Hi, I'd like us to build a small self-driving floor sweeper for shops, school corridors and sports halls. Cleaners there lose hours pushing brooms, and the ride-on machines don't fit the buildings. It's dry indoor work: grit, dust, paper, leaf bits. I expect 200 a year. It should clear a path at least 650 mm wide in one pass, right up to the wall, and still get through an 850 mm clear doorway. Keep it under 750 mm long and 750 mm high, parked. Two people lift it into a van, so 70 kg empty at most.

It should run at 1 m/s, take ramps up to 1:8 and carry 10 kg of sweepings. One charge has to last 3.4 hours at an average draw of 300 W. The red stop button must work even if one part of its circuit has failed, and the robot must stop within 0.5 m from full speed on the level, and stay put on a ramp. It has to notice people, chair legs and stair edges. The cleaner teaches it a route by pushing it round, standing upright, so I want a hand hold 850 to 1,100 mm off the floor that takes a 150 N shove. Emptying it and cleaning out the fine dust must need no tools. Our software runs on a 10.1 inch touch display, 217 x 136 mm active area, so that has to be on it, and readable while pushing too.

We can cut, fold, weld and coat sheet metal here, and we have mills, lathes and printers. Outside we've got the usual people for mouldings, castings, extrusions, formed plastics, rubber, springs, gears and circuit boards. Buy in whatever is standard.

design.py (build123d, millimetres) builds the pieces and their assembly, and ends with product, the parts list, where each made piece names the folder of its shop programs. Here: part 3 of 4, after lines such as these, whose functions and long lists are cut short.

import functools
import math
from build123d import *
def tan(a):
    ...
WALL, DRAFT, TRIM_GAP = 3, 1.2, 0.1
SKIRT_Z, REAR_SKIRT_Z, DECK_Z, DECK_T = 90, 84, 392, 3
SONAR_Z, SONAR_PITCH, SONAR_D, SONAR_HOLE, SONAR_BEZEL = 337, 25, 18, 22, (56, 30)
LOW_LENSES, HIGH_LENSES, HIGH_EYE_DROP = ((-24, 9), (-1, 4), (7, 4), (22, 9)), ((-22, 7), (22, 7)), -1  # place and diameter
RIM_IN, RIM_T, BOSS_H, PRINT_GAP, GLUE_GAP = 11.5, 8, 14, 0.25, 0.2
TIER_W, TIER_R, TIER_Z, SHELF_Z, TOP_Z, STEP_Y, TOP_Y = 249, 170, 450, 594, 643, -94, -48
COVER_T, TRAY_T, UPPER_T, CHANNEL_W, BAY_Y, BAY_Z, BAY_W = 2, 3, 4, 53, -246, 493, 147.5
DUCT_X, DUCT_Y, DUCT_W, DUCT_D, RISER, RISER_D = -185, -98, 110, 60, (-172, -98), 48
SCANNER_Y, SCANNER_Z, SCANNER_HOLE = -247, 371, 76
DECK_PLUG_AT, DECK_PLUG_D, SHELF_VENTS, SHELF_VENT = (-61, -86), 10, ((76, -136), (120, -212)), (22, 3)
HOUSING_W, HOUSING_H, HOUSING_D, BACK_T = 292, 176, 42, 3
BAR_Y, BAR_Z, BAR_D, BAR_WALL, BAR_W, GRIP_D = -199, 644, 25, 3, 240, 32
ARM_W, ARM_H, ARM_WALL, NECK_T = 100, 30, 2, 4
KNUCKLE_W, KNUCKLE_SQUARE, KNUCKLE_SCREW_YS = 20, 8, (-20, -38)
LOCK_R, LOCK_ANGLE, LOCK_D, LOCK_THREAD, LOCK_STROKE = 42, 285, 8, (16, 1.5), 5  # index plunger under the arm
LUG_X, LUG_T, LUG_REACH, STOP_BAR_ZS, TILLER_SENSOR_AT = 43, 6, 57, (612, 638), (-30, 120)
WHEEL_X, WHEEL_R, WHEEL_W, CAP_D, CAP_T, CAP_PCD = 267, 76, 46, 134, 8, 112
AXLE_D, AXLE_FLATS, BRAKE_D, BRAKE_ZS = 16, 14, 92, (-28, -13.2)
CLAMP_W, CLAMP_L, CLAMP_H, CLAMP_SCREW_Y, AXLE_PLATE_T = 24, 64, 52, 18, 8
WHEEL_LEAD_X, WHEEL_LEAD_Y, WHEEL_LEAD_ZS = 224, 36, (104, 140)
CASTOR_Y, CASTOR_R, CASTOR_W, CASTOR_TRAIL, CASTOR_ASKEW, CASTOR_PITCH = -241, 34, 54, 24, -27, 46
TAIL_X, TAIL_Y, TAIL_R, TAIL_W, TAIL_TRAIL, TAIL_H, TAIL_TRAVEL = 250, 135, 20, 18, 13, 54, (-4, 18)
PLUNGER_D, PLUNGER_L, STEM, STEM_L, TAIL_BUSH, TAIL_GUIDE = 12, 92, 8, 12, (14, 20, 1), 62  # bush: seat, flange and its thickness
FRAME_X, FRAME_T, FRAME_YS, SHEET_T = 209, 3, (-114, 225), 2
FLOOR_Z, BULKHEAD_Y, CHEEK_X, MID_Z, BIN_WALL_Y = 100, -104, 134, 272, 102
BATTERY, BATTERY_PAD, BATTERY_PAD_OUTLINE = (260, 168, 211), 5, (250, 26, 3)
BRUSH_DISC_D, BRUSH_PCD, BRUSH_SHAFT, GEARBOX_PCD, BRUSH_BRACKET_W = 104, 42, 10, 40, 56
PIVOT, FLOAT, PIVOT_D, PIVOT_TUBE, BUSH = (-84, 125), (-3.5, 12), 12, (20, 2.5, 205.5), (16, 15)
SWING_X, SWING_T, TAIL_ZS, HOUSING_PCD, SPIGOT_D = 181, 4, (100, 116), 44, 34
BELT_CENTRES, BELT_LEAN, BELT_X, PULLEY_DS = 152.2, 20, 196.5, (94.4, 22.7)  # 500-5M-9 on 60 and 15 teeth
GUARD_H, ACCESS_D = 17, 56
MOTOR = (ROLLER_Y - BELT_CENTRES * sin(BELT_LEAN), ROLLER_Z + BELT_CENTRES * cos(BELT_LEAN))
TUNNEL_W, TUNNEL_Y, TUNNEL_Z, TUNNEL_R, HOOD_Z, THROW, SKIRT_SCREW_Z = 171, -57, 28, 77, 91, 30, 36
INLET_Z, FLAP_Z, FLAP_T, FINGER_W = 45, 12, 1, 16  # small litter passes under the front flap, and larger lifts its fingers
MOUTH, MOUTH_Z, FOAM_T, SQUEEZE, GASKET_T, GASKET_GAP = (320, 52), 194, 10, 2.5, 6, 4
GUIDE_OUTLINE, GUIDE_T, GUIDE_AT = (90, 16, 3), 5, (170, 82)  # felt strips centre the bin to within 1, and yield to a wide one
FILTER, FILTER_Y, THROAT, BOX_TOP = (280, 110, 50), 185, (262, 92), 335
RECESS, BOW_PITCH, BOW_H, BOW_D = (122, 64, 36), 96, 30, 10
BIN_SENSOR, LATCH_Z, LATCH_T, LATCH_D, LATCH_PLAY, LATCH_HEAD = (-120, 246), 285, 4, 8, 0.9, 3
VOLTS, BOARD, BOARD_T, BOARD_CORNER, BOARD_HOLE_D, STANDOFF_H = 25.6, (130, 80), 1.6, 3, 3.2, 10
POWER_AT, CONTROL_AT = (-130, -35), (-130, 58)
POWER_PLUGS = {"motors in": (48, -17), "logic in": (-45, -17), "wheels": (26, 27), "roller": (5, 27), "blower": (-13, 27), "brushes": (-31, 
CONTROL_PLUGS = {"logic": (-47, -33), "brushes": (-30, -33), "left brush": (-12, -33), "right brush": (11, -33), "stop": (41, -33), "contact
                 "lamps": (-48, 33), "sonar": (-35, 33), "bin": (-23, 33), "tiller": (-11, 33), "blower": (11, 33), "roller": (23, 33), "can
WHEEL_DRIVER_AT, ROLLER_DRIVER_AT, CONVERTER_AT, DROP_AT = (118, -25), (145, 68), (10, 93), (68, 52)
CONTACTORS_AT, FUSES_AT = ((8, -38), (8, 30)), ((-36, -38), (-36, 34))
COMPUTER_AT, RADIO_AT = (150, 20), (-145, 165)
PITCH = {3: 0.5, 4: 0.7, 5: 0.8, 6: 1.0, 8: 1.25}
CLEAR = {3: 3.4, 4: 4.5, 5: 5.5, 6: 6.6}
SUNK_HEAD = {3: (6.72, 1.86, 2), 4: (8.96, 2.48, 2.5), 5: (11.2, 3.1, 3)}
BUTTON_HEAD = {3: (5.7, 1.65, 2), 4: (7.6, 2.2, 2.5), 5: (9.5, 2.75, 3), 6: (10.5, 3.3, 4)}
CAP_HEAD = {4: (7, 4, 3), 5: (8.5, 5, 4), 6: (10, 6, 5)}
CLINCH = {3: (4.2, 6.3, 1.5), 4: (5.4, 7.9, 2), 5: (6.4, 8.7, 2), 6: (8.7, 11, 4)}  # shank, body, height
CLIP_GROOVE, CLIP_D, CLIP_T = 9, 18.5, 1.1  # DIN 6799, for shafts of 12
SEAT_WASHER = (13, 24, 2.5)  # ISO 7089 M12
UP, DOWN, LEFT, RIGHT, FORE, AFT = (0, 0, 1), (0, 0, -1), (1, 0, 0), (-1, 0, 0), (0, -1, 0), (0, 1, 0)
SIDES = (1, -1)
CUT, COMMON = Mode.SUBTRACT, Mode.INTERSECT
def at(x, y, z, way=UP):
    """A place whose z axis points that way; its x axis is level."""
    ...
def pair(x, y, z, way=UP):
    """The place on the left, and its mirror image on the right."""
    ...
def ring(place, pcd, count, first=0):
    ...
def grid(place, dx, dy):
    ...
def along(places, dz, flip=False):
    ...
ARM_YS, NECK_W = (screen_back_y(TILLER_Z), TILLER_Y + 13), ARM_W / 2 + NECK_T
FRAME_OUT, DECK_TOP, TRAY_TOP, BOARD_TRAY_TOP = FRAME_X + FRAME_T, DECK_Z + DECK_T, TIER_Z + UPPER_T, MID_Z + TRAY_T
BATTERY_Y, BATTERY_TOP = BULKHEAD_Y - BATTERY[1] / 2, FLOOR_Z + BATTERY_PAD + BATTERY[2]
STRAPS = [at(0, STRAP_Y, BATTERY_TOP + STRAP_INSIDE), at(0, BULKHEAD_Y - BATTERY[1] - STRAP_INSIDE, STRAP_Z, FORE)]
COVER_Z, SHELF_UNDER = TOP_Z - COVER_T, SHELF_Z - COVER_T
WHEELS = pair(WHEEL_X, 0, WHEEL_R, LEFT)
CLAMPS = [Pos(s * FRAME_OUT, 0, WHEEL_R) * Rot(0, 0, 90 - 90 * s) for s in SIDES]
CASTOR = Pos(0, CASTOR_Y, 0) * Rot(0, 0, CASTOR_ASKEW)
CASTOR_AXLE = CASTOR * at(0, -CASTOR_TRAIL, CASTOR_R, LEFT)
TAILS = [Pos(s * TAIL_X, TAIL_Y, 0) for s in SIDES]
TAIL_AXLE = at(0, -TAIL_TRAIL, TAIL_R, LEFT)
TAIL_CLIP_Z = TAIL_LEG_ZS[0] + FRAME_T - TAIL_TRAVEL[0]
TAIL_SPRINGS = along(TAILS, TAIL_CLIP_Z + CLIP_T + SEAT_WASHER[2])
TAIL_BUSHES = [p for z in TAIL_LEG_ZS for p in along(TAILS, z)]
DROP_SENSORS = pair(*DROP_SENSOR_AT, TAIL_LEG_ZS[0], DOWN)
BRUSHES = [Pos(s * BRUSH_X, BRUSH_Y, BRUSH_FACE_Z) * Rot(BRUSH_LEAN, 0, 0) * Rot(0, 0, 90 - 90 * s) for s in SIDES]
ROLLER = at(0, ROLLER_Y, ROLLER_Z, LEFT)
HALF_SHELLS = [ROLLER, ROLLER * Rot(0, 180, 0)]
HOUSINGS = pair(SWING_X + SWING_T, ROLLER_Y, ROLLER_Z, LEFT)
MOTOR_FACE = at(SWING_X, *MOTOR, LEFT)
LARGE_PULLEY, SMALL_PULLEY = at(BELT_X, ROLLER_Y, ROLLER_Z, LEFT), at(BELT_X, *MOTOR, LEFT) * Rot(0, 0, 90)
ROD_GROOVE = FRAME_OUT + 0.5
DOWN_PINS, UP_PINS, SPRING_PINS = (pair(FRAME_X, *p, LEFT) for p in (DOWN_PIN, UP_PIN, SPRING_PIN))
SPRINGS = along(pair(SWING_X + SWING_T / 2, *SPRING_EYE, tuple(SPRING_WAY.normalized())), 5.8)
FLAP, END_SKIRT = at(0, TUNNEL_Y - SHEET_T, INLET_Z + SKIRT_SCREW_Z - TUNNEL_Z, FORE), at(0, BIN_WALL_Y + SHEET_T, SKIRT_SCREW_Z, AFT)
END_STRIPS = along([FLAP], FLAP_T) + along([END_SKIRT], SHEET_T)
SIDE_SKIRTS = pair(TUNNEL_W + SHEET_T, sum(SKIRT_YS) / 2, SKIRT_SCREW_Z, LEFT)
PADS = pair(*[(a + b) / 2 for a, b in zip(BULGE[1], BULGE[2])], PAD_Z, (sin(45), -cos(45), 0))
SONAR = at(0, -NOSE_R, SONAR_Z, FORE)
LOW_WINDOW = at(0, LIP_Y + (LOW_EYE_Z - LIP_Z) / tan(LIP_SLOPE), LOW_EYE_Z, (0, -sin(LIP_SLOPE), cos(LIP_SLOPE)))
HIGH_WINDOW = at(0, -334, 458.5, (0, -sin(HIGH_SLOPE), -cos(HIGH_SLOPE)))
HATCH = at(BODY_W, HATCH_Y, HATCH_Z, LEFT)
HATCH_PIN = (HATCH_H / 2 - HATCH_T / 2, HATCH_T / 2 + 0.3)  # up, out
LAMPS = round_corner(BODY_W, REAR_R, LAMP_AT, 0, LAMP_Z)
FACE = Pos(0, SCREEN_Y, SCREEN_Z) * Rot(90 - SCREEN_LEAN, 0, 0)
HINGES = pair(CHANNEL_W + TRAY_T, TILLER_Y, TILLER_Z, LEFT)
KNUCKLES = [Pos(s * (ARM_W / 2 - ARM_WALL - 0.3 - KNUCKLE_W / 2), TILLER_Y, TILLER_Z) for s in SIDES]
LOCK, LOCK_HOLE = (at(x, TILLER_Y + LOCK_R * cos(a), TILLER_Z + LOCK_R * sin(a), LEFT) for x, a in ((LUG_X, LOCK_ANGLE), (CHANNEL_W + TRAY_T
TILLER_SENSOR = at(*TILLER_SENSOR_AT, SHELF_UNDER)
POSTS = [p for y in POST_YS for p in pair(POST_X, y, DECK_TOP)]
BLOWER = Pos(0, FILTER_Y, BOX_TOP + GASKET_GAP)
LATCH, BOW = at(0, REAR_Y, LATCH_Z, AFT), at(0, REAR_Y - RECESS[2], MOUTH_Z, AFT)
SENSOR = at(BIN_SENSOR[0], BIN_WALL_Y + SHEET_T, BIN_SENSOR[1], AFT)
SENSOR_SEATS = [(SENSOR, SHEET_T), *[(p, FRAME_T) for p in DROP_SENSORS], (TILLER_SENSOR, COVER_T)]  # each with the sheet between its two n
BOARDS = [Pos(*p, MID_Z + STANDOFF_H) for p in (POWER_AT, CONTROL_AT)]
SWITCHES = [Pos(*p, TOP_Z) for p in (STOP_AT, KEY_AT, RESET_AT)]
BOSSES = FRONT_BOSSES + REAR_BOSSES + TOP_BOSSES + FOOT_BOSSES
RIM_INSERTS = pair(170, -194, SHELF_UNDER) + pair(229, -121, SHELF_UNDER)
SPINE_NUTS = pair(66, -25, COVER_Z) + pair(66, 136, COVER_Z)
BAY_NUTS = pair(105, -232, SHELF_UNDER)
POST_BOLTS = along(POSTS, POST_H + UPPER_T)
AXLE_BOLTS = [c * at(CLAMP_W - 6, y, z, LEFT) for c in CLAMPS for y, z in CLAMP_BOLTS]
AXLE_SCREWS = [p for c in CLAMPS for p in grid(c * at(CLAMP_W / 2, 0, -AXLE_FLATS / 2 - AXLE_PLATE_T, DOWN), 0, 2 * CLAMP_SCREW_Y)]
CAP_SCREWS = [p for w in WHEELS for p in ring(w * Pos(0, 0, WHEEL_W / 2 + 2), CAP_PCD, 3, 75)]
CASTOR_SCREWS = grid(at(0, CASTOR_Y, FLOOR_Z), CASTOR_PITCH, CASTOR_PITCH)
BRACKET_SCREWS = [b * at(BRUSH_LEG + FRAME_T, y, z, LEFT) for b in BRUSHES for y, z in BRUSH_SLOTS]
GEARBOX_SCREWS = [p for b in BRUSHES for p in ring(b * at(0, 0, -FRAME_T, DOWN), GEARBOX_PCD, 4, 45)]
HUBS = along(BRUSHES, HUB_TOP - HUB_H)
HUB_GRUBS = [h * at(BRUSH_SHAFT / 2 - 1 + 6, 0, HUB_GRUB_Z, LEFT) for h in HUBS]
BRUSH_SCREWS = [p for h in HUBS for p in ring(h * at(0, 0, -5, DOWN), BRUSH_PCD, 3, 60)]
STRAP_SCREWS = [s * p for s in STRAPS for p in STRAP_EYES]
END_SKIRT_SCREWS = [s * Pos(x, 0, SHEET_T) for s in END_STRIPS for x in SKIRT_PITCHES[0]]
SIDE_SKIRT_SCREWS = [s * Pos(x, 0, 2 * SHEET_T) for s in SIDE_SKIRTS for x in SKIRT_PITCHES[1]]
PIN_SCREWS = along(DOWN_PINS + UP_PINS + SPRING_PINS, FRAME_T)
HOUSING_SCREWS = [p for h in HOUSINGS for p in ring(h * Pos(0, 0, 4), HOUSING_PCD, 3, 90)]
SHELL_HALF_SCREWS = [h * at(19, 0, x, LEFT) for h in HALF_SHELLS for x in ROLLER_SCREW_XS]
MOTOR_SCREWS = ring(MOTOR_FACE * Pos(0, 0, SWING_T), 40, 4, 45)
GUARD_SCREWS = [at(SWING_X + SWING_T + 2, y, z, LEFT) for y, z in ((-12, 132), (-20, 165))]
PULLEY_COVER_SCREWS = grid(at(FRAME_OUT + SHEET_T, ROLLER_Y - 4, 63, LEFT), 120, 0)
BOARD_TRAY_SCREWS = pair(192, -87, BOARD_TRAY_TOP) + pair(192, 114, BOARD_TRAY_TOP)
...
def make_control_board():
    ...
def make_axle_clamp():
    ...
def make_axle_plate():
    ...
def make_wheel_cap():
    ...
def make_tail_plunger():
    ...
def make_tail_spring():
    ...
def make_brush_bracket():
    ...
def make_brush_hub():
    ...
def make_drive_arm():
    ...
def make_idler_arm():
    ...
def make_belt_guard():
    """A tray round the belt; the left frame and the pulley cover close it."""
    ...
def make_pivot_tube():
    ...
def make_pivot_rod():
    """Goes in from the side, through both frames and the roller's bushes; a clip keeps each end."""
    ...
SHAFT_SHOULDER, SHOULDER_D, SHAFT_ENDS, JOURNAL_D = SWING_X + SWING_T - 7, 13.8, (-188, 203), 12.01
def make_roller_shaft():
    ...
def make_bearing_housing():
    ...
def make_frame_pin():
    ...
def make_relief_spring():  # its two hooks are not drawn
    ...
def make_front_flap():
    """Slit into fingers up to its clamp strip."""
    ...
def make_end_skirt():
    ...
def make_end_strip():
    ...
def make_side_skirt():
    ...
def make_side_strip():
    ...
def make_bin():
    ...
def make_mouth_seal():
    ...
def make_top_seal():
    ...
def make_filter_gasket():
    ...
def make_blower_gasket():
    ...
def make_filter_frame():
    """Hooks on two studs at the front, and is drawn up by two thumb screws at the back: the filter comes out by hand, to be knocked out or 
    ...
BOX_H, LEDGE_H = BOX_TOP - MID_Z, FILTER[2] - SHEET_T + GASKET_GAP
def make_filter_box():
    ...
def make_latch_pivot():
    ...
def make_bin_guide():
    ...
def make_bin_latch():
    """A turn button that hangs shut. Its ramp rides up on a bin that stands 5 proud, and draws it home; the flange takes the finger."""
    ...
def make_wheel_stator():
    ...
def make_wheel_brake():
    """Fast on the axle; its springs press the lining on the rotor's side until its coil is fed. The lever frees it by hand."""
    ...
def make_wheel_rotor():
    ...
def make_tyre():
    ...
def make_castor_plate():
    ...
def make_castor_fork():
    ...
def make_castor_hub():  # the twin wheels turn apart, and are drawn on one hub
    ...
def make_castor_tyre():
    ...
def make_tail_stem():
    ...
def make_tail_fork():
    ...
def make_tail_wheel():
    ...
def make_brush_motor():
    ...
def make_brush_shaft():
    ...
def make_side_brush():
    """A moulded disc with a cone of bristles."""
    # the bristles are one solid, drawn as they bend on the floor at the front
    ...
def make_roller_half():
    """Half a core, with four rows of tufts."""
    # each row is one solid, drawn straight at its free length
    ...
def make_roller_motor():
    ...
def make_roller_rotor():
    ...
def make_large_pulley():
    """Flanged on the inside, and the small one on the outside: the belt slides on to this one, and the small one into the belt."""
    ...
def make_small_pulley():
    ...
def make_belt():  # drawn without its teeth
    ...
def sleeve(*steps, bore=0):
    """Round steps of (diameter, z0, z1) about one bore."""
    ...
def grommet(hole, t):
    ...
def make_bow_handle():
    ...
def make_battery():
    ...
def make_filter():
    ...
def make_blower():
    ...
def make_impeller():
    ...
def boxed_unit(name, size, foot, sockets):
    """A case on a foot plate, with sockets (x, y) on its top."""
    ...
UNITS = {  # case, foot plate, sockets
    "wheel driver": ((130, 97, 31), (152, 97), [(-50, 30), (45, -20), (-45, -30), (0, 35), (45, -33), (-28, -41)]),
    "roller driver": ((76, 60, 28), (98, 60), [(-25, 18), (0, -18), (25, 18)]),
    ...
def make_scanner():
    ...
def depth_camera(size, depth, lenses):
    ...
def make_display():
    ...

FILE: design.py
def make_hinge_case():
    with BuildPart() as piece:
        prism(PLAN, oblong(48, 24), 0, 3)
        rods(ORIGIN, 24, 0, 30)
        rods(ORIGIN, 12.05, 0, 6, CUT)
        rods(ORIGIN, 18.05, 5.95, 26.05, CUT)
        rods(grid(PLAN, 36, 0), CLEAR[4], 0, 3, CUT)
    return piece.part


def make_hinge_shaft():
    with BuildPart() as piece:
        rods(ORIGIN, 18, 6, 26)
        rods(ORIGIN, 12, -8.2, 6)
        block(*[(0.02 - KNUCKLE_SQUARE / 2, KNUCKLE_SQUARE / 2 - 0.02)] * 2, (-28, -8.2))
    return piece.part


def make_lock_body():
    nose = CHANNEL_W - 1 - LUG_X
    with BuildPart() as piece:
        add(hexagon(LOCK_D, 19, 5).moved(Pos(0, 0, -5)))
        rods(ORIGIN, LOCK_THREAD[0], 0, nose)
        rods(ORIGIN, LOCK_D + 0.05, -5, nose, CUT)
    return piece.part


def make_lock_pin():
    """Drawn pushed back against its spring, as it rides on the spine."""
    tip, neck = CHANNEL_W - LUG_X, -5 - LOCK_STROKE
    with BuildPart() as piece:
        turned([(0, tip), (LOCK_D / 2, tip, 1), (LOCK_D / 2, neck), (8, neck), (8, neck - 9), (14, neck - 12), (14, neck - 18, 3), (0, neck - 18)])
    return piece.part


def make_grip():
    end = BAR_W - NECK_W
    with BuildPart() as piece:
        turned([(BAR_D / 2 - 0.4, 0.5), (GRIP_D / 2, 0.5), (GRIP_D / 2, end, 1.5), (BAR_D / 2 - 0.4, end)])
    return piece.part


def make_bar_plug():
    stem = BAR_D / 2 - BAR_WALL + 0.4
    with BuildPart() as piece:
        turned([(0, -14), (stem - 1, -14), (stem, -12), (stem, 0), (15, 0), (15, 5, 2.5), (8, 5), (8, 4), (0, 4)])
    return piece.part


def knob(d, z0, z1, edge):
    with BuildPart() as piece:
        turned([(0, z0), (d / 2, z0), (d / 2 - 0.4, z1, edge), (0, z1)])
    return piece.part


def make_stop_button():
    with BuildPart() as piece:
        turned([(0, 11), (13, 11, 1.5), (13.5, 26), (14.2, 26.5), (14.2, 32, 2.5), (0, 32)])
    return piece.part


def make_sonar_head():
    with BuildPart() as piece:
        add(knob(SONAR_D, -10, 2.5, 1))
        rods(ORIGIN, SONAR_D + 3, -14, -10)
    return piece.part


def make_charge_socket():
    """Its contacts lie sunk in narrow bores, out of reach of a coin or a key; the plug bridges the two small ones."""
    with BuildPart() as piece:
        prism(PLAN, oblong(56, 32), 0, 3)
        rods(ORIGIN, 24, -4, 42)
        holes(grid(Pos(0, 0, 42), 10, 0), 3.2, 16)
        holes(grid(Pos(0, 0, 42), 0, 12), 1.6, 12)
        rods(grid(PLAN, 44, 0), CLEAR[4], 0, 3, CUT)
    return piece.part


# ---------------------------------------------------------------- standard fasteners

def key_socket(across, top, depth):
    with BuildSketch() as sketch:
        RegularPolygon(across / 2, 6, major_radius=False)
    prism(PLAN, sketch.sketch, top - depth, top, CUT)

@functools.cache
def screw(standard, size, length):
    r = size / 2
    shank = [(0, -length), (0.8 * r, -length), (r, 0.2 * r - length)]
    with BuildPart() as piece:
        if standard == "ISO10642":
            d, h, key = SUNK_HEAD[size]
            turned(shank + [(r, -h), (d / 2, 0), (0, 0)])
            key_socket(key, 0, 0.7 * h)
        elif standard == "ISO7380":
            d, h, key = BUTTON_HEAD[size]
            turned(shank + [(r, 0), (d / 2, 0), (d / 2, 0.2 * h), (0.42 * d, 0.6 * h), (0.24 * d, h), (0, h)])
            key_socket(key, h, 0.6 * h)
        elif standard == "ISO4762":
            d, h, key = CAP_HEAD[size]
            turned(shank + [(r, 0), (d / 2, 0), (d / 2, 0.9 * h), (0.45 * d, h), (0, h)])
            key_socket(key, h, 0.55 * h)
        elif standard == "DIN653":
            turned(shank + [(r, 0), (2 * size, 0), (2 * size, 3.5, 0.5), (0, 3.5)])
        elif standard == "ISO4026":
            turned(shank + [(r, 0), (0, 0)])
            key_socket(r, 0, 0.4 * length)
        else:
            turned([(0, -length), (0.3, -length), (r, 2.3 - length), (r, 0), (2.75, 0), (2.75, 1.4), (1.8, 2.4), (0, 2.4)])
    return piece.part


def make_filter_stud():
    with BuildPart() as piece:
        turned([(0, -TRAY_T - 5), (2, -TRAY_T - 5), (2, -TRAY_T), (2.75, -TRAY_T), (2.75, 0.1), (4.5, 0.1), (4.5, 2.6), (0, 2.6)])
        key_socket(2.5, 2.6, 2)
    return piece.part


def make_clip():
    """Open toward +x."""
    with BuildPart() as piece:
        rods(ORIGIN, CLIP_D, 0, CLIP_T)
        rods(ORIGIN, CLIP_GROOVE, 0, CLIP_T, CUT)
        block((0, CLIP_D), (-3.8, 3.8), (0, CLIP_T), CUT)
    return piece.part


def clinch_nut(size):
    shank, body, height = CLINCH[size]
    return sleeve((shank, -0.9, 0), (body, 0, height), bore=size)


def insert(size, length):
    return sleeve((size + 1, -length, 0), bore=size)


def make_lock_nut():
    with BuildPart() as piece:
        add(hexagon(6, 10, 5.2))
        turned([(3, 5.2), (4.7, 5.2), (4, 7), (3, 7)])
    return piece.part


def hexagon(size, across, height):
    with BuildPart() as piece:
        with BuildSketch():
            RegularPolygon(across / 2, 6, major_radius=False)
            Circle(size / 2, mode=CUT)
        extrude(amount=height)
    return piece.part


# Screws on what turns, swings or slides in a slot go in with thread lock; the castor has lock nuts
FASTENERS = {  # standard, size, length, places
    "Post bolt": ("ISO4762", 6, 70, POST_BOLTS),
    "Axle bolt": ("ISO4762", 6, 25, AXLE_BOLTS),
    "Axle screw": ("ISO4762", 6, 20, AXLE_SCREWS),
    "Cap screw": ("ISO4762", 4, 10, CAP_SCREWS),
    "Castor screw": ("ISO7380", 6, 16, CASTOR_SCREWS),
    "Bracket screw": ("ISO4762", 5, 8, BRACKET_SCREWS),
    "Gearbox screw": ("ISO7380", 4, 10, GEARBOX_SCREWS),
    "Hub set screw": ("ISO4026", 5, 6, HUB_GRUBS),
    "Brush screw": ("ISO4762", 5, 12, BRUSH_SCREWS),
    "Strap screw": ("ISO4762", 5, 8, STRAP_SCREWS),
    "Skirt screw": ("ISO7380", 4, 8, END_SKIRT_SCREWS + SIDE_SKIRT_SCREWS),
    "Pin screw": ("ISO4762", 6, 16, PIN_SCREWS),
    "Housing screw": ("ISO10642", 4, 8, HOUSING_SCREWS),
    "Roller screw": ("ISO4762", 5, 25, SHELL_HALF_SCREWS),
    "Motor screw": ("ISO7380", 4, 10, MOTOR_SCREWS),
    "Guard screw": ("ISO7380", 4, 6, GUARD_SCREWS),
    "Pulley cover screw": ("ISO7380", 4, 8, PULLEY_COVER_SCREWS),
    "Large set screw": ("ISO4026", 5, 8, [LARGE_PULLEY * at(JOURNAL_D / 2 - 1 + 8, 0, 0, LEFT)]),
    "Small set screw": ("ISO4026", 3, 5, [SMALL_PULLEY * at(3.5 + 5, 0, -9, LEFT)]),
    "Tray screw": ("ISO7380", 4, 8, BOARD_TRAY_SCREWS),
    "Board screw": ("ISO7380", 3, 6, along(STANDOFFS, STANDOFF_H + BOARD_T)),
    "Unit screw": ("ISO7380", 4, 8, UNIT_SCREWS),
    "Computer screw": ("ISO7380", 4, 10, COMPUTER_SCREWS),
    "Box screw": ("ISO7380", 4, 8, BOX_SCREWS),
    "Filter screw": ("DIN653", 4, 8, THUMB_SCREWS),
    "Blower screw": ("ISO7380", 4, 10, BLOWER_SCREWS),
    "Socket screw": ("ISO7380", 4, 8, SOCKET_SCREWS),
    "Shell screw": ("ISO10642", 4, 8, FRONT_SCREWS + REAR_SCREWS),
    "Pad screw": ("TAPPING", 2.9, 9.5, PAD_SCREWS),
    "Camera screw": ("ISO7380", 3, 6, EYE_SCREWS),
    "Latch screw": ("ISO7380", 4, 16, LATCH_SCREWS),
    "Handle screw": ("ISO7380", 5, 12, BOW_SCREWS),
    "Deck screw": ("ISO10642", 3, 10, DECK_SCREWS),
    "Cradle screw": ("ISO10642", 4, 8, CRADLE_SCREWS),
    "Scanner screw": ("ISO7380", 3, 8, SCANNER_SCREWS),
    "Foot screw": ("ISO10642", 3, 10, FOOT_SCREWS),
    "Spine screw": ("ISO7380", 5, 10, SPINE_SCREWS),
    "Hinge screw": ("ISO7380", 4, 8, HINGE_SCREWS),
    "Knuckle screw": ("ISO7380", 5, 12, KNUCKLE_SCREWS),
    "Back screw": ("ISO10642", 3, 8, BACK_SCREWS),
    "Display screw": ("TAPPING", 2.9, 9.5, DISPLAY_SCREWS),
    "Cover screw": ("ISO10642", 3, 8, COVER_SCREWS),
    "End screw": ("ISO7380", 3, 8, END_SCREWS),
}


def behind(places, grip):
    return along(places, -grip, True)


PRESSED = {
    "Post nut": ("CLINCH", 6, 0, behind(POSTS, DECK_T + FRAME_T), ["Left frame-1", "Right frame-1"] * 2),
    "Axle nut": ("CLINCH", 6, 0, behind(AXLE_BOLTS, CLAMP_W - 6 + FRAME_T), ["Left frame-1"] * 4 + ["Right frame-1"] * 4),
    "Side nut": ("CLINCH", 4, 0, behind(SOCKET_SCREWS, 3 + FRAME_T) + behind(PULLEY_COVER_SCREWS, SHEET_T + FRAME_T), ["Left frame-1"] * 4),
    "Cheek nut": ("CLINCH", 5, 0, behind(BRACKET_SCREWS, 2 * FRAME_T) + behind(STRAP_SCREWS, SHEET_T + FRAME_T), ["Cheek-1"] * 2 + ["Cheek-2"] * 2 + ["Cheek-1", "Cheek-2"] * 2),
    "Skirt nut": ("CLINCH", 4, 0, behind(END_SKIRT_SCREWS[:4], FLAP_T + 2 * SHEET_T) + behind(END_SKIRT_SCREWS[4:] + SIDE_SKIRT_SCREWS, 3 * SHEET_T), ["Tunnel hood-1"] * 4 + ["Bin wall-1"] * 4 + ["Tunnel side-1"] * 2 + ["Tunnel side-2"] * 2),
    "Shelf nut": ("CLINCH", 4, 0, behind(BOX_SCREWS + FILTER_SCREWS + BOARD_TRAY_SCREWS[2:], TRAY_T + SHEET_T), ["Bin wall-1"] * 10),
    "Bulkhead nut": ("CLINCH", 4, 0, behind(BOARD_TRAY_SCREWS[:2], TRAY_T + FRAME_T), ["Floor-1"] * 2),
    "Latch nut": ("CLINCH", 4, 0, behind([LATCH], WALL + SHEET_T), ["Bin wall-1"]),
    "Shell nut": ("CLINCH", 4, 0, behind(FRONT_SCREWS, 0.3 + WALL + SHEET_T) + behind(REAR_SCREWS, WALL + SHEET_T), ["Left shell bracket-1", "Right shell bracket-1"] * 8),
    "Unit nut": ("CLINCH", 4, 0, behind(UNIT_SCREWS, 3 + TRAY_T), ["Board tray-1"] * len(UNIT_SCREWS)),
    "Cradle nut": ("CLINCH", 4, 0, behind(CRADLE_SCREWS, DECK_T + SHEET_T), ["Scanner cradle-1"] * 4),
    "Computer nut": ("CLINCH", 4, 0, behind(COMPUTER_SCREWS, 3 + UPPER_T), ["Upper tray-1"] * len(COMPUTER_SCREWS)),
    "Spine nut": ("CLINCH", 5, 0, behind(SPINE_SCREWS, UPPER_T + TRAY_T), ["Left spine-1", "Right spine-1"] * 4),
    "Hinge nut": ("CLINCH", 4, 0, behind(HINGE_SCREWS, 3 + TRAY_T), ["Left spine-1"] * 2 + ["Right spine-1"] * 2),
    "Cover nut": ("CLINCH", 3, 0, behind(SPINE_NUTS + along(END_SCREWS, -COVER_T), TRAY_T) + behind(BAY_NUTS, COVER_T), ["Left spine-1", "Right spine-1"] * 3 + ["Channel-1"] * 2),
    "Standoff": ("STANDOFF", 3, STANDOFF_H, STANDOFFS, ["Board tray-1"] * len(STANDOFFS)),
    "Boss insert": ("INSERT", 3, 6, BOSSES, [f"Shell boss-{k + 1}" for k in range(len(BOSSES))]),
    "Rim insert": ("INSERT", 3, 6, RIM_INSERTS, ["Nose rim-1", "Nose rim-2"] * 2),
    "Back insert": ("INSERT", 3, 6, along(BACK_SCREWS, -BACK_T), ["Screen housing-1"] * 4),
    "Blower insert": ("INSERT", 4, 8, along(BLOWER_SCREWS, -3), ["Filter box-1"] * 4),
}


def laid(piece, places):
    return [p * piece for p in places]


def screws(name):
    return laid(screw(*FASTENERS[name][:3]), FASTENERS[name][3])


def pressed(name):
    standard, size, length, places, _ = PRESSED[name]
    return laid(clinch_nut(size) if standard == "CLINCH" else insert(size, length) if standard == "INSERT" else sleeve((CLINCH[size][0], 0, length), bore=size), places)


# ---------------------------------------------------------------- words for the product's description

def of(name, *numbers):
    """Copies by their numbers; all of a fastener if none is given."""
    return [f"{name}-{k}" for k in numbers or range(1, len((FASTENERS | PRESSED)[name][3]) + 1)]


def xyz(v):
    return [round(c, 3) for c in v]


def axis_of(place):
    return xyz(Plane(place).z_dir)


def put(copies, way=UP, travel=60):
    return {"put": [copies] if isinstance(copies, str) else copies, "from": xyz(way), "travel": travel}


def steer(copy, *moves):
    return {"put": [copy], "path": [xyz(m) for m in moves]}


def fit(name, *numbers):
    """Steps that drive or press these fasteners in along their axes."""
    standard, _, length, places = (FASTENERS | PRESSED)[name][:4]
    ways = {}
    for k in numbers or range(1, len(places) + 1):
        ways.setdefault(tuple(axis_of(along(places, 0, standard == "STANDOFF")[k - 1])), []).append(f"{name}-{k}")
    return [put(copies, way, length + 4) for way, copies in ways.items()]


def group(name, *steps):
    return {"group": name, "steps": list(steps)}


def with_nuts(copy):
    """Lays this sheet on the press, and presses in its nuts."""
    mine = {name: [k for k, host in enumerate(row[4], 1) if host == copy] for name, row in PRESSED.items() if copy in row[4]}
    return [put(copy)] + [step for name, numbers in mine.items() for step in fit(name, *numbers)]


def put_with_nuts(copy, way=UP, travel=60):
    return [group(f"{copy} with nuts", *with_nuts(copy)), put(f"@{copy} with nuts", way, travel)]


def with_bosses(first, last):
    """Bonds these bosses to their shell, and sets their inserts."""
    numbers = range(first, last + 1)
    return [put(f"Shell boss-{k}", -Plane(BOSSES[k - 1]).y_dir, 12) for k in numbers] + fit("Boss insert", *numbers)


def made(name, material, finish):
    return {"folder": name.lower().replace(" ", "_"), "material": material, "finish": finish}


def bought(name, finish, material, grams, *threads):
    return {"bought": name, "finish": finish, "material": material, "grams": grams, **({"threads": [t for some in threads for t in some]} if threads else {})}


def threaded(places, size, depth, male=False, pitch=None):
    return [{"male": male, "d": size, "pitch": pitch or PITCH[size], "from": xyz(p.position), "to": xyz(q.position)} for p, q in zip(places, along(places, -depth))]


def hinge(name, on, place, **more):
    return {"name": name, "type": "hinge", "on": on, "moves": name, "at": xyz(place.position), "axis": axis_of(place), **more}


def slide(name, on, place, **more):
    return {**hinge(name, on, place, **more), "type": "slide"}


def lead(d, colour, *points):
    """A cable along straight runs with bends of over three diameters. A point is on the frame unless a body's name follows it; a bend with two names leads from one to the other."""
    bodies = [p[3:] or ["frame"] for p in points]
    spots = [Vector(*p[:3]) for p in points]
    ways = [(b - a).normalized() for a, b in zip(spots, spots[1:])]
    through = [[bodies[0][0], spots[0], ways[0]]]
    for k in range(1, len(spots) - 1):
        reach = max(3.3 * d * tan(ways[k - 1].get_angle(ways[k]) / 2), d)
        through += [[bodies[k][0], spots[k] - ways[k - 1] * reach, ways[k - 1]], [bodies[k][-1], spots[k] + ways[k] * reach, ways[k]]]
    through.append([bodies[-1][0], spots[-1], ways[-1]])
    return {"d": d, "finish": f"{colour} rubber", "through": [[body, xyz(spot), xyz(way)] for body, spot, way in through]}


def rise(point, z):
    return point, (*point[:2], z)


def arch(d, colour, a, b, z):
    return lead(d, colour, *rise(a, z), *rise(b, z)[::-1])


def power(plug, dx=0, dy=0):
    return POWER_AT[0] + POWER_PLUGS[plug][0] + dx, POWER_AT[1] + POWER_PLUGS[plug][1] + dy, MID_Z + STANDOFF_H + BOARD_T


def control(plug, dx=0):
    return CONTROL_AT[0] + CONTROL_PLUGS[plug][0] + dx, CONTROL_AT[1] + CONTROL_PLUGS[plug][1], MID_Z + STANDOFF_H + BOARD_T


UNIT_PLACES = {"wheel driver": Pos(*WHEEL_DRIVER_AT, BOARD_TRAY_TOP), "roller driver": Pos(*ROLLER_DRIVER_AT, BOARD_TRAY_TOP), "converter": Pos(*CONVERTER_AT, BOARD_TRAY_TOP),
               "contactor": Pos(*CONTACTORS_AT[0], BOARD_TRAY_TOP), "second contactor": Pos(*CONTACTORS_AT[1], BOARD_TRAY_TOP), "fuse": Pos(*FUSES_AT[0], BOARD_TRAY_TOP),
               "charge fuse": Pos(*FUSES_AT[1], BOARD_TRAY_TOP), "computer": Pos(*COMPUTER_AT, TRAY_TOP), "radio": Pos(*RADIO_AT, TRAY_TOP)}
KINDS = {"second contactor": "contactor", "charge fuse": "fuse"}


def socket(unit, k):
    case, _, sockets = UNITS[KINDS.get(unit, unit)]
    return spot(UNIT_PLACES[unit], *sockets[k], case[2] + 6)


def spot(place, x, y, z):
    return tuple((place * Pos(x, y, z)).position)


def up_the_duct(lane, z_low, z_high, k):
    """From under the deck, up through the duct and across the upper tray to a socket of the computer."""
    x, y, end = RISER[0] + lane[0], RISER[1] + lane[1], socket("computer", k)
    return (x, y, z_low), (x, y, z_high), (end[0], y, z_high), (*end[:2], z_high), end


def to_wheel(s, y):
    """Down along the side frame, clear of the tyre, and past the axle clamp to the wheel's fixed part."""
    return (s * WHEEL_LEAD_X, y, WHEEL_LEAD_ZS[1]), (s * (WHEEL_X + BRAKE_ZS[0]), y, WHEEL_LEAD_ZS[0])


def unit(name):
    kind = KINDS.get(name, name)
    return UNIT_PLACES[name] * boxed_unit(kind, *UNITS[kind])


if __name__ == "__main__":
    assembly = Compound(children=[
        Location() * make_floor(),  # Floor-1
        *laid(make_cheek(), [Pos(CHEEK_X, 0, 0), Pos(-CHEEK_X - FRAME_T, 0, 0)]),  # Cheek
        Location() * make_left_frame(),  # Left frame-1
        Location() * make_right_frame(),  # Right frame-1
        Location() * make_bin_wall(),  # Bin wall-1
        Location() * make_tunnel_hood(),  # Tunnel hood-1
        *laid(make_tunnel_side(), [Pos(TUNNEL_W, 0, 0), Pos(-TUNNEL_W - SHEET_T, 0, 0)]),  # Tunnel side
        Location() * make_left_shell_bracket(),  # Left shell bracket-1
        Location() * make_right_shell_bracket(),  # Right shell bracket-1
        Location() * make_left_tail_bracket(),  # Left tail bracket-1
        Location() * make_right_tail_bracket(),  # Right tail bracket-1
        FLAP * make_front_flap(),  # Front flap-1
        END_SKIRT * make_end_skirt(),  # End skirt-1
        *laid(make_end_strip(), END_STRIPS),  # End strip
        *laid(make_side_skirt(), SIDE_SKIRTS),  # Side skirt
        *laid(make_side_strip(), along(SIDE_SKIRTS, SHEET_T)),  # Side strip
        *laid(make_axle_clamp(), CLAMPS),  # Axle clamp
        *laid(make_axle_plate(), [c * Pos(CLAMP_W / 2, 0, -AXLE_FLATS / 2) for c in CLAMPS]),  # Axle plate
        *laid(make_wheel_stator(), WHEELS),  # Wheel stator
        *laid(make_wheel_brake(), WHEELS),  # Wheel brake
        *laid(make_wheel_rotor(), WHEELS),  # Wheel rotor
        *laid(make_tyre(), WHEELS),  # Tyre
        *laid(make_wheel_cap(), along(WHEELS, WHEEL_W / 2)),  # Wheel cap
        Pos(0, CASTOR_Y, 0) * make_castor_plate(),  # Castor plate-1
        CASTOR * make_castor_fork(),  # Castor fork-1
        CASTOR_AXLE * make_castor_hub(),  # Castor hub-1
        *laid(make_castor_tyre(), [CASTOR_AXLE, CASTOR_AXLE * Rot(180, 0, 0)]),  # Castor tyre
        *laid(make_lock_nut(), along(CASTOR_SCREWS, -FRAME_T - 3, True)),  # Castor nut
        *laid(make_tail_fork(), TAILS),  # Tail fork
        *laid(make_tail_wheel(), [t * TAIL_AXLE for t in TAILS]),  # Tail wheel
        *laid(make_tail_stem(), TAILS),  # Tail stem
        *laid(make_tail_plunger(), along(TAILS, TAIL_H)),  # Tail plunger
        *laid(sleeve((TAIL_BUSH[0] + 0.05, 0, FRAME_T), (TAIL_BUSH[1], -TAIL_BUSH[2], 0), bore=PLUNGER_D + 0.1), TAIL_BUSHES),  # Tail bush
        *laid(make_clip(), [t * Pos(0, 0, TAIL_CLIP_Z) * Rot(0, 0, -90) for t in TAILS]),  # Tail clip
        *laid(sleeve((SEAT_WASHER[1], 0, SEAT_WASHER[2]), bore=SEAT_WASHER[0]), along(TAIL_SPRINGS, -SEAT_WASHER[2])),  # Spring seat
        *laid(make_tail_spring(), TAIL_SPRINGS),  # Tail spring
        *laid(sleeve((12, -36, 4)), DROP_SENSORS),  # Drop sensor
        *laid(make_brush_bracket(), BRUSHES),  # Brush bracket
        *laid(make_brush_motor(), BRUSHES),  # Brush motor
        *laid(make_brush_shaft(), BRUSHES),  # Brush shaft
        *laid(make_brush_hub(), HUBS),  # Brush hub
        *laid(make_side_brush(), HUBS),  # Side brush
        Pos(SWING_X, 0, 0) * make_drive_arm(),  # Drive arm-1
        Pos(-SWING_X - SWING_T, 0, 0) * make_idler_arm(),  # Idler arm-1
        at(0, *PIVOT, LEFT) * make_pivot_tube(),  # Pivot tube-1
        at(0, *PIVOT, LEFT) * make_pivot_rod(),  # Pivot rod-1
        *laid(make_clip(), [at(x, *PIVOT, LEFT) for x in (ROD_GROOVE, -ROD_GROOVE - CLIP_T)]),  # Pivot clip
        *laid(sleeve((BUSH[0] + 0.05, -BUSH[1], 0), (20, 0, 2.5), bore=PIVOT_D + 0.08), pair(PIVOT_TUBE[2], *PIVOT, LEFT)),  # Pivot bush
        ROLLER * make_roller_shaft(),  # Roller shaft-1
        *laid(make_roller_half(), HALF_SHELLS),  # Roller half
        *laid(make_bearing_housing(), HOUSINGS),  # Bearing housing
        *laid(sleeve((17.1, 0, 8), bore=12), along(HOUSINGS, -7)),  # Inner ring
        *laid(sleeve((28, 0, 8), bore=17.7), along(HOUSINGS, -7)),  # Outer ring
        MOTOR_FACE * make_roller_motor(),  # Roller motor-1
        MOTOR_FACE * Rot(0, 0, 90) * make_roller_rotor(),  # Roller rotor-1
        LARGE_PULLEY * make_large_pulley(),  # Large pulley-1
        SMALL_PULLEY * make_small_pulley(),  # Small pulley-1
        LARGE_PULLEY * Rot(0, 0, BELT_LEAN) * make_belt(),  # Belt-1
        Location() * make_belt_guard(),  # Belt guard-1
        Location() * make_pulley_cover(),  # Pulley cover-1
        at(FRAME_X, *MOTOR, LEFT) * sleeve((ACCESS_D + 3, -1.5, 0), (ACCESS_D, 0, FRAME_T), (ACCESS_D + 6, FRAME_T, FRAME_T + 2)),  # Access plug-1
        *laid(make_frame_pin(), DOWN_PINS + UP_PINS + SPRING_PINS),  # Frame pin
        *laid(make_relief_spring(), SPRINGS),  # Relief spring
        *laid(make_battery_pad(), grid(Pos(0, BATTERY_Y, FLOOR_Z), 0, 2 * (BATTERY_Y - CASTOR_Y)) + along(STRAPS, -BATTERY_PAD)),  # Battery pad
        Pos(0, BATTERY_Y, FLOOR_Z + BATTERY_PAD) * make_battery(),  # Battery-1
        *laid(make_battery_strap(), STRAPS),  # Battery strap
        *laid(make_bin_guide(), pair(FRAME_X - GUIDE_T, *GUIDE_AT, LEFT)),  # Bin guide
        Location() * make_bin(),  # Bin-1
        BOW * make_bow_handle(),  # Bin handle-1
        *laid(sleeve((10, 0, 1), bore=5.3), along(BOW_SCREWS, -1)),  # Handle washer
        at(0, BIN_WALL_Y + SHEET_T, MOUTH_Z, AFT) * make_mouth_seal(),  # Mouth seal-1
        at(0, FILTER_Y, MID_Z - SHEET_T - TRAY_T, DOWN) * make_top_seal(),  # Top seal-1
        Location() * make_filter_frame(),  # Filter frame-1
        *laid(make_filter_stud(), FILTER_STUDS),  # Filter stud
        Pos(0, FILTER_Y, MID_Z - SHEET_T) * make_filter(),  # Filter-1
        Pos(0, FILTER_Y, MID_Z) * make_filter_box(),  # Filter box-1
        at(0, FILTER_Y, MID_Z + LEDGE_H, DOWN) * make_filter_gasket(),  # Filter gasket-1
        at(0, FILTER_Y, BOX_TOP) * make_blower_gasket(),  # Blower gasket-1
        BLOWER * make_blower(),  # Blower-1
        BLOWER * make_impeller(),  # Impeller-1
        SENSOR * sleeve((12, -36, 4)),  # Bin sensor-1
        *laid(hexagon(12, 17, 4), [n for p, t in SENSOR_SEATS for n in (p, *behind([p], t))]),  # Sensor nut
        LATCH * make_bin_latch(),  # Bin latch-1
        LATCH * Pos(0, 0, LATCH_T + 0.05) * sleeve((16, 0, 0.5), bore=8.4),  # Latch washer-1
        LATCH * make_latch_pivot(),  # Latch pivot-1
        Location() * make_board_tray(),  # Board tray-1
        BOARDS[0] * make_power_board(),  # Power board-1
        BOARDS[1] * make_control_board(),  # Control board-1
        unit("wheel driver"),  # Wheel driver-1
        unit("roller driver"),  # Roller driver-1
        unit("converter"),  # Converter-1
        unit("contactor"),  # Contactor-1
        unit("second contactor"),  # Contactor-2
        unit("fuse"),  # Main fuse-1
        unit("charge fuse"),  # Charge fuse-1
        Pos(*DROP_AT, MID_Z) * grommet(28, TRAY_T),  # Grommet-1
        SOCKET * make_charge_socket(),  # Charge socket-1
        Location() * make_front_shell(),  # Front shell-1
        Location() * make_rear_shell(),  # Rear shell-1
        *laid(make_shell_boss(), BOSSES),  # Shell boss
        *laid(make_corner_pad(), PADS),  # Corner pad
        SONAR * make_sonar_bezel(),  # Sonar bezel-1
        *laid(make_sonar_head(), grid(SONAR, 0, SONAR_PITCH)),  # Sonar head
        LOW_WINDOW * make_low_camera_cup(),  # Low camera cup-1

        LOW_WINDOW * Pos(0, 0, 2.5 - LOW_EYE_DEPTH) * depth_camera((90, 25), 25, LOW_LENSES),  # Low camera-1
        LOW_WINDOW * make_low_window(),  # Low window-1
        HATCH * make_hatch(),  # Hatch-1
        HATCH * make_hatch_hinge(),  # Hatch hinge-1
        *laid(sleeve((2, 0, 40)), [HATCH * p for p in pair(8, *HATCH_PIN, LEFT)]),  # Hatch pin
        HATCH * Pos(0, -26, 0.3) * sleeve((6, 0, 3)),  # Hatch magnet-1
        *laid(make_lamp_lens(), LAMPS),  # Lamp lens
        *laid(sleeve((16, -10, 0)), LAMPS),  # Lamp
        Location() * make_deck(),  # Deck-1
        Pos(DUCT_X, DUCT_Y, DECK_TOP) * make_cable_duct(),  # Cable duct-1
        Pos(*RISER, DECK_Z) * grommet(RISER_D, DECK_T),  # Deck grommet-1
        Pos(*DECK_PLUG_AT, DECK_Z) * sleeve((DECK_PLUG_D + 1, -1.5, 0), (DECK_PLUG_D, 0, DECK_T), (DECK_PLUG_D + 3, DECK_T, DECK_T + 1)),  # Deck plug-1
        Location() * make_scanner_cradle(),  # Scanner cradle-1
        Pos(0, SCANNER_Y, SCANNER_Z) * make_scanner(),  # Scanner-1
        *laid(make_post(), POSTS),  # Post
        Location() * make_upper_tray(),  # Upper tray-1
        Pos(*RISER, TIER_Z) * grommet(RISER_D, UPPER_T),  # Tray grommet-1
        unit("computer"),  # Computer-1
        unit("radio"),  # Radio-1
        Location() * make_upper_nose(),  # Upper nose-1
        Location() * make_upper_shell(),  # Upper shell-1
        *laid(make_nose_rim(), [Pos(0, 0, SHELF_UNDER - RIM_T / 2) * Rot(0, 90 - 90 * s, 0) for s in SIDES]),  # Nose rim
        HIGH_WINDOW * make_high_camera_cup(),  # High camera cup-1
        HIGH_WINDOW * Pos(0, HIGH_EYE_DROP, 2.5 - HIGH_EYE_DEPTH) * depth_camera((80, 13), 10, HIGH_LENSES),  # High camera-1
        HIGH_WINDOW * make_high_window(),  # High window-1
        Location() * make_left_spine(),  # Left spine-1
        Location() * make_right_spine(),  # Right spine-1
        Location() * make_channel(),  # Channel-1
        Location() * make_stop_bar(),  # Stop bar-1
        TILLER_SENSOR * sleeve((12, -36, 4)),  # Tiller sensor-1
        *laid(sleeve((12, -6, 0)), pair(30, -150, SHELF_UNDER, DOWN) + pair(180, BIN_WALL_Y + SHEET_T, 110, FORE)),  # Buffer
        Location() * make_left_cover(),  # Left cover-1
        Location() * make_right_cover(),  # Right cover-1
        SWITCHES[0] * sleeve((22, -28, 0), (26, 0, 11)),  # Stop switch-1
        SWITCHES[0] * make_stop_button(),  # Stop button-1
        SWITCHES[0] * at(0, 0, -COVER_T, DOWN) * hexagon(22, 27, 4),  # Stop nut-1
        SWITCHES[1] * sleeve((16, -28, 0), (22, 0, 10)),  # Main switch-1
        SWITCHES[1] * knob(21, 10, 20, 2),  # Main knob-1
        SWITCHES[2] * sleeve((16, -28, 0), (20, 0, 3)),  # Reset button-1
        *laid(hexagon(16, 19, 3), along(SWITCHES[1:], -COVER_T, True)),  # Switch nut
        *laid(make_hinge_case(), HINGES),  # Hinge case
        *laid(make_hinge_shaft(), HINGES),  # Hinge shaft
        Location() * make_tiller_arm(),  # Tiller arm-1
        *laid(make_knuckle(), KNUCKLES),  # Knuckle
        Location() * make_lock_lug(),  # Lock lug-1
        LOCK * make_lock_body(),  # Lock body-1
        LOCK * make_lock_pin(),  # Lock pin-1
        *laid(make_neck_plate(), [Pos(ARM_W / 2, 0, 0), Pos(-NECK_W, 0, 0)]),  # Neck plate
        Pos(0, BAR_Y, BAR_Z) * make_handlebar(),  # Handlebar-1
        *laid(make_grip(), pair(NECK_W, BAR_Y, BAR_Z, LEFT)),  # Grip
        *laid(make_bar_plug(), pair(BAR_W, BAR_Y, BAR_Z, LEFT)),  # Bar plug
        FACE * make_screen_housing(),  # Screen housing-1
        FACE * make_screen_back(),  # Screen back-1
        FACE * make_display(),  # Display-1
        *pressed("Post nut"),  # Post nut
        *pressed("Axle nut"),  # Axle nut
        *pressed("Side nut"),  # Side nut
        *pressed("Cheek nut"),  # Cheek nut
        *pressed("Skirt nut"),  # Skirt nut
        *pressed("Shelf nut"),  # Shelf nut
        *pressed("Bulkhead nut"),  # Bulkhead nut
        *pressed("Latch nut"),  # Latch nut
        *pressed("Shell nut"),  # Shell nut
        *pressed("Unit nut"),  # Unit nut
        *pressed("Cradle nut"),  # Cradle nut
        *pressed("Computer nut"),  # Computer nut
        *pressed("Spine nut"),  # Spine nut
        *pressed("Hinge nut"),  # Hinge nut
        *pressed("Cover nut"),  # Cover nut
        *pressed("Standoff"),  # Standoff
        *pressed("Boss insert"),  # Boss insert
        *pressed("Rim insert"),  # Rim insert
        *pressed("Back insert"),  # Back insert
        *pressed("Blower insert"),  # Blower insert
        *screws("Post bolt"),  # Post bolt
        *screws("Axle bolt"),  # Axle bolt
        *screws("Axle screw"),  # Axle screw
        *screws("Cap screw"),  # Cap screw
        *screws("Castor screw"),  # Castor screw
        *screws("Bracket screw"),  # Bracket screw
        *screws("Gearbox screw"),  # Gearbox screw
        *screws("Hub set screw"),  # Hub set screw
        *screws("Brush screw"),  # Brush screw
        *screws("Strap screw"),  # Strap screw
        *screws("Skirt screw"),  # Skirt screw
        *screws("Pin screw"),  # Pin screw
        *screws("Housing screw"),  # Housing screw
        *screws("Roller screw"),  # Roller screw
        *screws("Motor screw"),  # Motor screw
        *screws("Guard screw"),  # Guard screw
        *screws("Pulley cover screw"),  # Pulley cover screw
        *screws("Large set screw"),  # Large set screw
        *screws("Small set screw"),  # Small set screw
        *screws("Tray screw"),  # Tray screw
        *screws("Board screw"),  # Board screw
        *screws("Unit screw"),  # Unit screw
        *screws("Computer screw"),  # Computer screw
        *screws("Box screw"),  # Box screw
        *screws("Filter screw"),  # Filter screw
        *screws("Blower screw"),  # Blower screw
        *screws("Socket screw"),  # Socket screw
        *screws("Shell screw"),  # Shell screw
        *screws("Pad screw"),  # Pad screw
        *screws("Camera screw"),  # Camera screw
        *screws("Latch screw"),  # Latch screw
        *screws("Handle screw"),  # Handle screw
        *screws("Deck screw"),  # Deck screw
        *screws("Cradle screw"),  # Cradle screw
        *screws("Scanner screw"),  # Scanner screw
        *screws("Foot screw"),  # Foot screw
        *screws("Spine screw"),  # Spine screw
        *screws("Hinge screw"),  # Hinge screw
        *screws("Knuckle screw"),  # Knuckle screw
        *screws("Back screw"),  # Back screw
        *screws("Display screw"),  # Display screw
        *screws("Cover screw"),  # Cover screw
        *screws("End screw"),  # End screw
    ])

    STEEL, ALUMINIUM, WHITE, BLACK, GREY = "mild steel S235", "aluminium 5052-H32", "#f2f2f0 paint", "#151515 paint", "#b4b7bc paint"
    MADE = [
        (STEEL, BLACK, "Floor, Cheek, Left frame, Right frame, Bin wall, Tunnel hood, Tunnel side, Left shell bracket, Right shell bracket, Left tail bracket, Right tail bracket, Drive arm, Idler arm, Pivot tube, Pulley cover, Bin latch"),
        (STEEL, "zinc steel", "End strip, Side strip, Axle plate, Brush bracket, Battery strap, Scanner cradle"),
        ("free-cutting steel 11SMnPb30", "zinc steel", "Pivot rod, Frame pin, Latch pivot, Tail plunger"),
        ("spring steel", "steel", "Tail spring"),
        ("steel C45", "zinc steel", "Roller shaft"),
        ("stainless steel 304", "stainless steel", "Relief spring"),
        ("aluminium 6061-T6", "aluminium", "Axle clamp, Brush hub, Bearing housing, Knuckle"),
        ("aluminium 6061-T6", BLACK, "Post"),
        ("aluminium 6063-T6", BLACK, "Cable duct"),
        ("aluminium 6063-T6", WHITE, "Tiller arm, Handlebar"),
        (ALUMINIUM, "aluminium", "Board tray, Filter frame"),
        (ALUMINIUM, BLACK, "Deck, Upper tray"),
        (ALUMINIUM, GREY, "Left cover, Right cover, Left spine, Right spine, Channel, Stop bar"),
        (ALUMINIUM, WHITE, "Screen back, Neck plate"),
        ("ABS", WHITE, "Front shell, Rear shell, Upper nose, Upper shell"),
        ("ABS", "#f2f2f0 plastic", "Screen housing, Shell boss, Nose rim"),
        ("ABS", "#26272a plastic", "Filter box"),
        ("PA12", WHITE, "Sonar bezel, Hatch"),
        ("PA12", "#26272a plastic", "Corner pad, Wheel cap, Low camera cup, High camera cup, Belt guard"),
        ("PA12", "light grey plastic", "Hatch hinge"),
        ("PA12", "#d6d4f4 plastic", "Lamp lens"),
        ("acrylic", "#08080a plastic", "Low window, High window"),  # black to the eye, clear to infrared
        ("HDPE", "#3a3c40 plastic", "Bin"),
        ("rubber EPDM", "black rubber", "Front flap, End skirt, Side skirt, Battery pad"),
        ("foam", "dark grey foam", "Mouth seal, Top seal, Filter gasket, Blower gasket"),
        ("felt", "felt", "Bin guide"),
        ("FR4", "green plastic", "Power board, Control board"),
    ]
    HUB_MOTOR = "hub motor 6 inch 24 V 150 W, 5 N m, with solid tyre, 4096 count encoder and spring-applied brake 8 N m, 24 V 8 W"
    GEARMOTOR = "planetary gear motor 24 V 25 W, 30:1, 100 rpm, with sealed output bearing"
    ROLLER_MOTOR = "brushless motor 57 mm 24 V 100 W, 3000 rpm, with Hall sensors"
    SWIVEL_CASTOR, STEM_CASTOR, INDEX_PLUNGER = "twin wheel swivel castor 68 mm, 80 kg", "swivel castor 40 mm, 30 kg, stem M8", "index plunger M16 x 1.5, pin 8, with spring and pull knob"
    FAN, TORQUE_HINGE = "blower motor, brushless, 24 V 100 W, with fan wheel and driver", "constant torque hinge 8 N m"
    STOP, MAIN = "emergency stop switch 22 mm, two NC contacts", "rotary main switch 16 mm, 5 A"

    product = {
        "name": "Commercial floor sweeping robot",
        "yearly": 200,
        "pieces": {
            **{name: made(name, material, finish) for material, finish, names in MADE for name in names.split(", ")},
            "Lock lug": {**made("Lock lug", ALUMINIUM, WHITE), "threads": threaded(along([LOCK], LUG_T), LOCK_THREAD[0], LUG_T, pitch=LOCK_THREAD[1])},
            **{name: {"bought": f"{s} {size}x{length}" if s == "TAPPING" else f"{s} M{size}x{length}"} for name, (s, size, length, _) in FASTENERS.items()},
            **{name: {"bought": f"{s} M{size}" + (f"x{length}" if length else "")} for name, (s, size, length, *_) in PRESSED.items()},
            **{name: {"bought": f"{FASTENERS[name][0]} M{FASTENERS[name][1]}x{FASTENERS[name][2]}", "finish": "stainless steel"} for name in ("Shell screw", "Cover screw", "End screw")},
            "Filter screw": bought("knurled thumb screw DIN 653 M4 x 8", "zinc steel", "steel", 6, threaded(ORIGIN, 4, 8, True)),
            "Filter stud": bought("shoulder screw M4, shoulder 5.5 x 3, low head", "zinc steel", "steel", 2, threaded([Pos(0, 0, -TRAY_T)], 4, 5, True)),
            "Wheel stator": bought(HUB_MOTOR, "steel", "steel", 1400),
            "Wheel brake": bought(HUB_MOTOR, "zinc steel", "steel", 480),
            "Wheel rotor": bought(HUB_MOTOR, BLACK, "aluminium", 950, threaded(ring(Pos(0, 0, WHEEL_W / 2), CAP_PCD, 3, 75), 4, 10)),
            "Tyre": bought(HUB_MOTOR, "#2b2a28 rubber", "rubber", 320),
            "Castor plate": bought(SWIVEL_CASTOR, "zinc steel", "steel", 170),
            "Castor fork": bought(SWIVEL_CASTOR, "zinc steel", "steel", 210),
            "Castor hub": bought(SWIVEL_CASTOR, "#26272a plastic", "PA6", 80),
            "Castor tyre": bought(SWIVEL_CASTOR, "#d9661a plastic", "TPU", 55),
            "Castor nut": {"bought": "ISO7040 M6"},
            "Tail stem": bought(STEM_CASTOR, "zinc steel", "steel", 30, threaded([Pos(0, 0, TAIL_H + STEM_L)], STEM, STEM_L, True)),
            "Tail fork": bought(STEM_CASTOR, "zinc steel", "steel", 40),
            "Tail wheel": bought(STEM_CASTOR, "#26272a plastic", "TPU", 24),
            "Tail bush": bought("flanged plain bush 12 x 14 x 4", "light grey plastic", "acetal (POM)", 1),
            "Tail clip": {"bought": f"DIN6799 {CLIP_GROOVE}"},
            "Pivot clip": {"bought": f"DIN6799 {CLIP_GROOVE}"},
            "Spring seat": {"bought": f"ISO7089 M{PLUNGER_D}"},
            "Drop sensor": bought("optical proximity sensor M12 24 V, NPN open collector, background suppression to 150 mm", "chrome", "brass", 25, threaded([Pos(0, 0, 4)], 12, 32, True, 1)),
            "Tiller sensor": bought("inductive proximity sensor M12 24 V, NPN open collector, 4 mm on all metals", "chrome", "brass", 25, threaded([Pos(0, 0, 4)], 12, 32, True, 1)),
            "Lock body": bought(INDEX_PLUNGER, "blackened steel", "steel", 22, threaded([Pos(0, 0, CHANNEL_W - 1 - LUG_X)], LOCK_THREAD[0], CHANNEL_W - 1 - LUG_X, True, LOCK_THREAD[1])),
            "Lock pin": bought(INDEX_PLUNGER, "black plastic", "steel", 20),
            "Brush motor": bought(GEARMOTOR, "steel", "steel", 780, threaded(along(ring(PLAN, GEARBOX_PCD, 4, 45), 0, True), 4, 9)),
            "Brush shaft": bought(GEARMOTOR, "steel", "steel", 40),
            "Side brush": bought("side brush 296 mm, nylon bristles", "#101012 plastic", "PA6", 330),
            "Pivot bush": bought("flanged plain bush 12 x 16 x 15", "light grey plastic", "acetal (POM)", 3),
            "Roller half": bought("roller brush half shell 140 x 336, polypropylene bristles", "#c9c24a plastic", "PP", 300),
            "Inner ring": bought("ball bearing 6001 2RS", "steel", "steel", 8),
            "Outer ring": bought("ball bearing 6001 2RS", "steel", "steel", 14),
            "Roller motor": bought(ROLLER_MOTOR, BLACK, "aluminium", 700, threaded(ring(PLAN, 40, 4, 45), 4, 9)),
            "Roller rotor": bought(ROLLER_MOTOR, "steel", "steel", 240),
            "Large pulley": bought("timing pulley 60-5M-9, bore 12", "aluminium", "aluminium", 140, threaded([at(16, 0, 0, LEFT)], 5, 10)),
            "Small pulley": bought("timing pulley 15-5M-9, bore 8", "aluminium", "aluminium", 14, threaded([at(9, 0, -9, LEFT)], 3, 5)),
            "Belt": bought("toothed belt 500-5M-9", "black rubber", "rubber", 18),
            "Battery": bought("LiFePO4 battery 25.6 V 50 Ah with protection board, thermistor and CAN port", "#23262b plastic", "ABS", 10500),
            "Filter": bought("pleated panel filter 280 x 110 x 50, class M", "#e8e4d8 plastic", "PET", 320),
            "Blower": bought(FAN, "black plastic", "PA6", 520),
            "Impeller": bought(FAN, "black plastic", "PA6", 110),
            "Bin sensor": bought("optical proximity sensor M12 24 V, NPN open collector, background suppression, 1 to 10 mm", "chrome", "brass", 25, threaded([Pos(0, 0, 4)], 12, 32, True, 1)),
            "Sensor nut": bought("panel nut M12 x 1", "chrome", "brass", 4, threaded([Pos(0, 0, 4)], 12, 4, pitch=1)),
            "Latch washer": {"bought": f"DIN137 M{LATCH_D}"},
            "Bin handle": bought("bow handle 10 mm, 96 between centres", "aluminium", "aluminium", 30, threaded(along(grid(PLAN, BOW_PITCH, 0), 0, True), 5, 10)),
            "Handle washer": {"bought": "ISO7089 M5"},
            "Wheel driver": bought("dual servo driver 24 V, 2 x 15 A, 30 A peak, CAN, two brake outputs", BLACK, "aluminium", 430),
            "Roller driver": bought("brushless motor driver 24 V 8 A", BLACK, "aluminium", 200),
            "Converter": bought("DC-DC converter 24 V to 12 V 8 A", "aluminium", "aluminium", 150),
            "Contactor": bought("DC contactor 50 A, coil 24 V 3 W", "black plastic", "PBT-GF30", 190),
            "Main fuse": bought("MIDI fuse 50 A in its holder", "black plastic", "PA6", 45),
            "Charge fuse": bought("MIDI fuse 30 A in its holder", "black plastic", "PA6", 45),
            "Deck plug": bought("rubber blanking grommet 10 mm", "black rubber", "rubber", 1),
            "Grommet": bought("rubber grommet 28 mm", "black rubber", "rubber", 4),
            "Deck grommet": bought("rubber grommet 48 mm, for a 3 mm panel", "black rubber", "rubber", 7),
            "Tray grommet": bought("rubber grommet 48 mm, for a 4 mm panel", "black rubber", "rubber", 8),
            "Access plug": bought("rubber blanking grommet 56 mm", "black rubber", "rubber", 20),
            "Charge socket": bought("charge socket 20 A, 2 poles and 2 pilots, sunk female contacts", "black plastic", "PA6", 45),
            "Sonar head": bought("ultrasonic sensor 18 mm 5 V", "#e6e6e6 plastic", "ABS", 9),
            "Low camera": bought("depth camera 90 x 25 x 25, USB 5 V", "aluminium", "aluminium", 72, threaded(along(grid(PLAN, EYE_PITCH, 0), 0, True), 3, 5)),
            "High camera": bought("depth camera module 80 x 13 x 10, USB 5 V", "aluminium", "aluminium", 20, threaded(along(grid(PLAN, EYE_PITCH, 0), 0, True), 3, 5)),
            "Hatch pin": {"bought": "ISO2338 2x40"},
            "Hatch magnet": {"bought": "MAGNET 6x3"},
            "Lamp": bought("LED signal lamp 16 mm 24 V 0.5 W", "white plastic", "PC", 5),
            "Scanner": bought("laser scanner 270 degrees 10 m, 12 V 4 W", "#0c0c0e plastic", "PC", 130, threaded(along(grid(PLAN, 40, 40), 0, True), 3, 7)),
            "Computer": bought("fanless navigation computer 12 V 25 W", "aluminium", "aluminium", 950),
            "Radio": bought("WLAN and LTE router 12 V 3 W", "dark grey plastic", "ABS", 130),
            "Buffer": {"bought": "FOOT 12x6"},
            "Stop switch": bought(STOP, "chrome", "zinc", 35, threaded(ORIGIN, 22, 12, True, 1)),
            "Stop button": bought(STOP, "#ee3a22 plastic", "PA6", 8),
            "Stop nut": bought("panel nut M22 x 1", "chrome", "brass", 7, threaded([Pos(0, 0, 4)], 22, 4, pitch=1)),
            "Main switch": bought(MAIN, "chrome", "zinc", 22, threaded(ORIGIN, 16, 12, True, 1)),
            "Main knob": bought(MAIN, "black plastic", "PA6", 4),
            "Reset button": bought("flat push button switch 16 mm", "black plastic", "PA6", 12, threaded(ORIGIN, 16, 12, True, 1)),
            "Switch nut": bought("panel nut M16 x 1", "chrome", "brass", 3, threaded([Pos(0, 0, 3)], 16, 3, pitch=1)),
            "Hinge case": bought(TORQUE_HINGE, "zinc steel", "zinc", 70),
            "Hinge shaft": bought(TORQUE_HINGE, "steel", "steel", 60),
            "Grip": bought("rubber grip 32 mm for a 25 mm bar", "#141414 rubber", "rubber", 75),
            "Bar plug": bought("rubber bar end plug for a 25 mm tube", "black rubber", "rubber", 8),
            "Display": bought("touch display 10.1 inch 12 V 6 W", "#0b1420 plastic", "aluminium", 480),
        },
        "bodies": {
            "frame": ["Floor-1"],
            **{f"{side} wheel": [f"Wheel rotor-{k}", f"Tyre-{k}", f"Wheel cap-{k}", *of("Cap screw")[3 * k - 3:3 * k]] for k, side in ((1, "left"), (2, "right"))},
            **{f"{side} brush": [f"Brush shaft-{k}", f"Brush hub-{k}", f"Hub set screw-{k}", f"Side brush-{k}", *of("Brush screw")[3 * k - 3:3 * k]] for k, side in ((1, "left"), (2, "right"))},
            "castor swivel": ["Castor fork-1"],
            "castor wheel": ["Castor hub-1", *of("Castor tyre", 1, 2)],
            **{f"{side} tail {body}": [f"{name}-{k}" for name in names] for k, side in ((1, "left"), (2, "right"))
               for body, names in (("lift", ("Tail plunger", "Tail stem", "Tail clip", "Spring seat")), ("swivel", ("Tail fork",)), ("wheel", ("Tail wheel",)))},
            "roller float": ["Drive arm-1", "Idler arm-1", "Pivot tube-1", *of("Pivot bush", 1, 2), *of("Bearing housing", 1, 2), *of("Outer ring", 1, 2), *of("Housing screw"),
                             "Roller motor-1", *of("Motor screw"), "Belt-1", "Belt guard-1", *of("Guard screw")],
            "roller": ["Roller shaft-1", *of("Roller half", 1, 2), *of("Roller screw"), *of("Inner ring", 1, 2), "Large pulley-1", "Large set screw-1"],
            "roller motor": ["Roller rotor-1", "Small pulley-1", "Small set screw-1"],
            "blower": ["Impeller-1"],
            "bin": ["Bin-1", "Bin handle-1", *of("Handle washer", 1, 2), *of("Handle screw")],
            "bin latch": ["Bin latch-1"],
            "hatch": ["Hatch-1", "Hatch magnet-1"],
            "tiller": ["Tiller arm-1", *of("Knuckle", 1, 2), *of("Knuckle screw"), *of("Hinge shaft", 1, 2), *of("Neck plate", 1, 2), "Handlebar-1", "Lock lug-1", "Lock body-1",
                       *of("Grip", 1, 2), *of("Bar plug", 1, 2), "Screen housing-1", "Screen back-1", "Display-1", *of("Display screw"), *of("Back insert"), *of("Back screw")],
            "tiller lock": ["Lock pin-1"],
        },
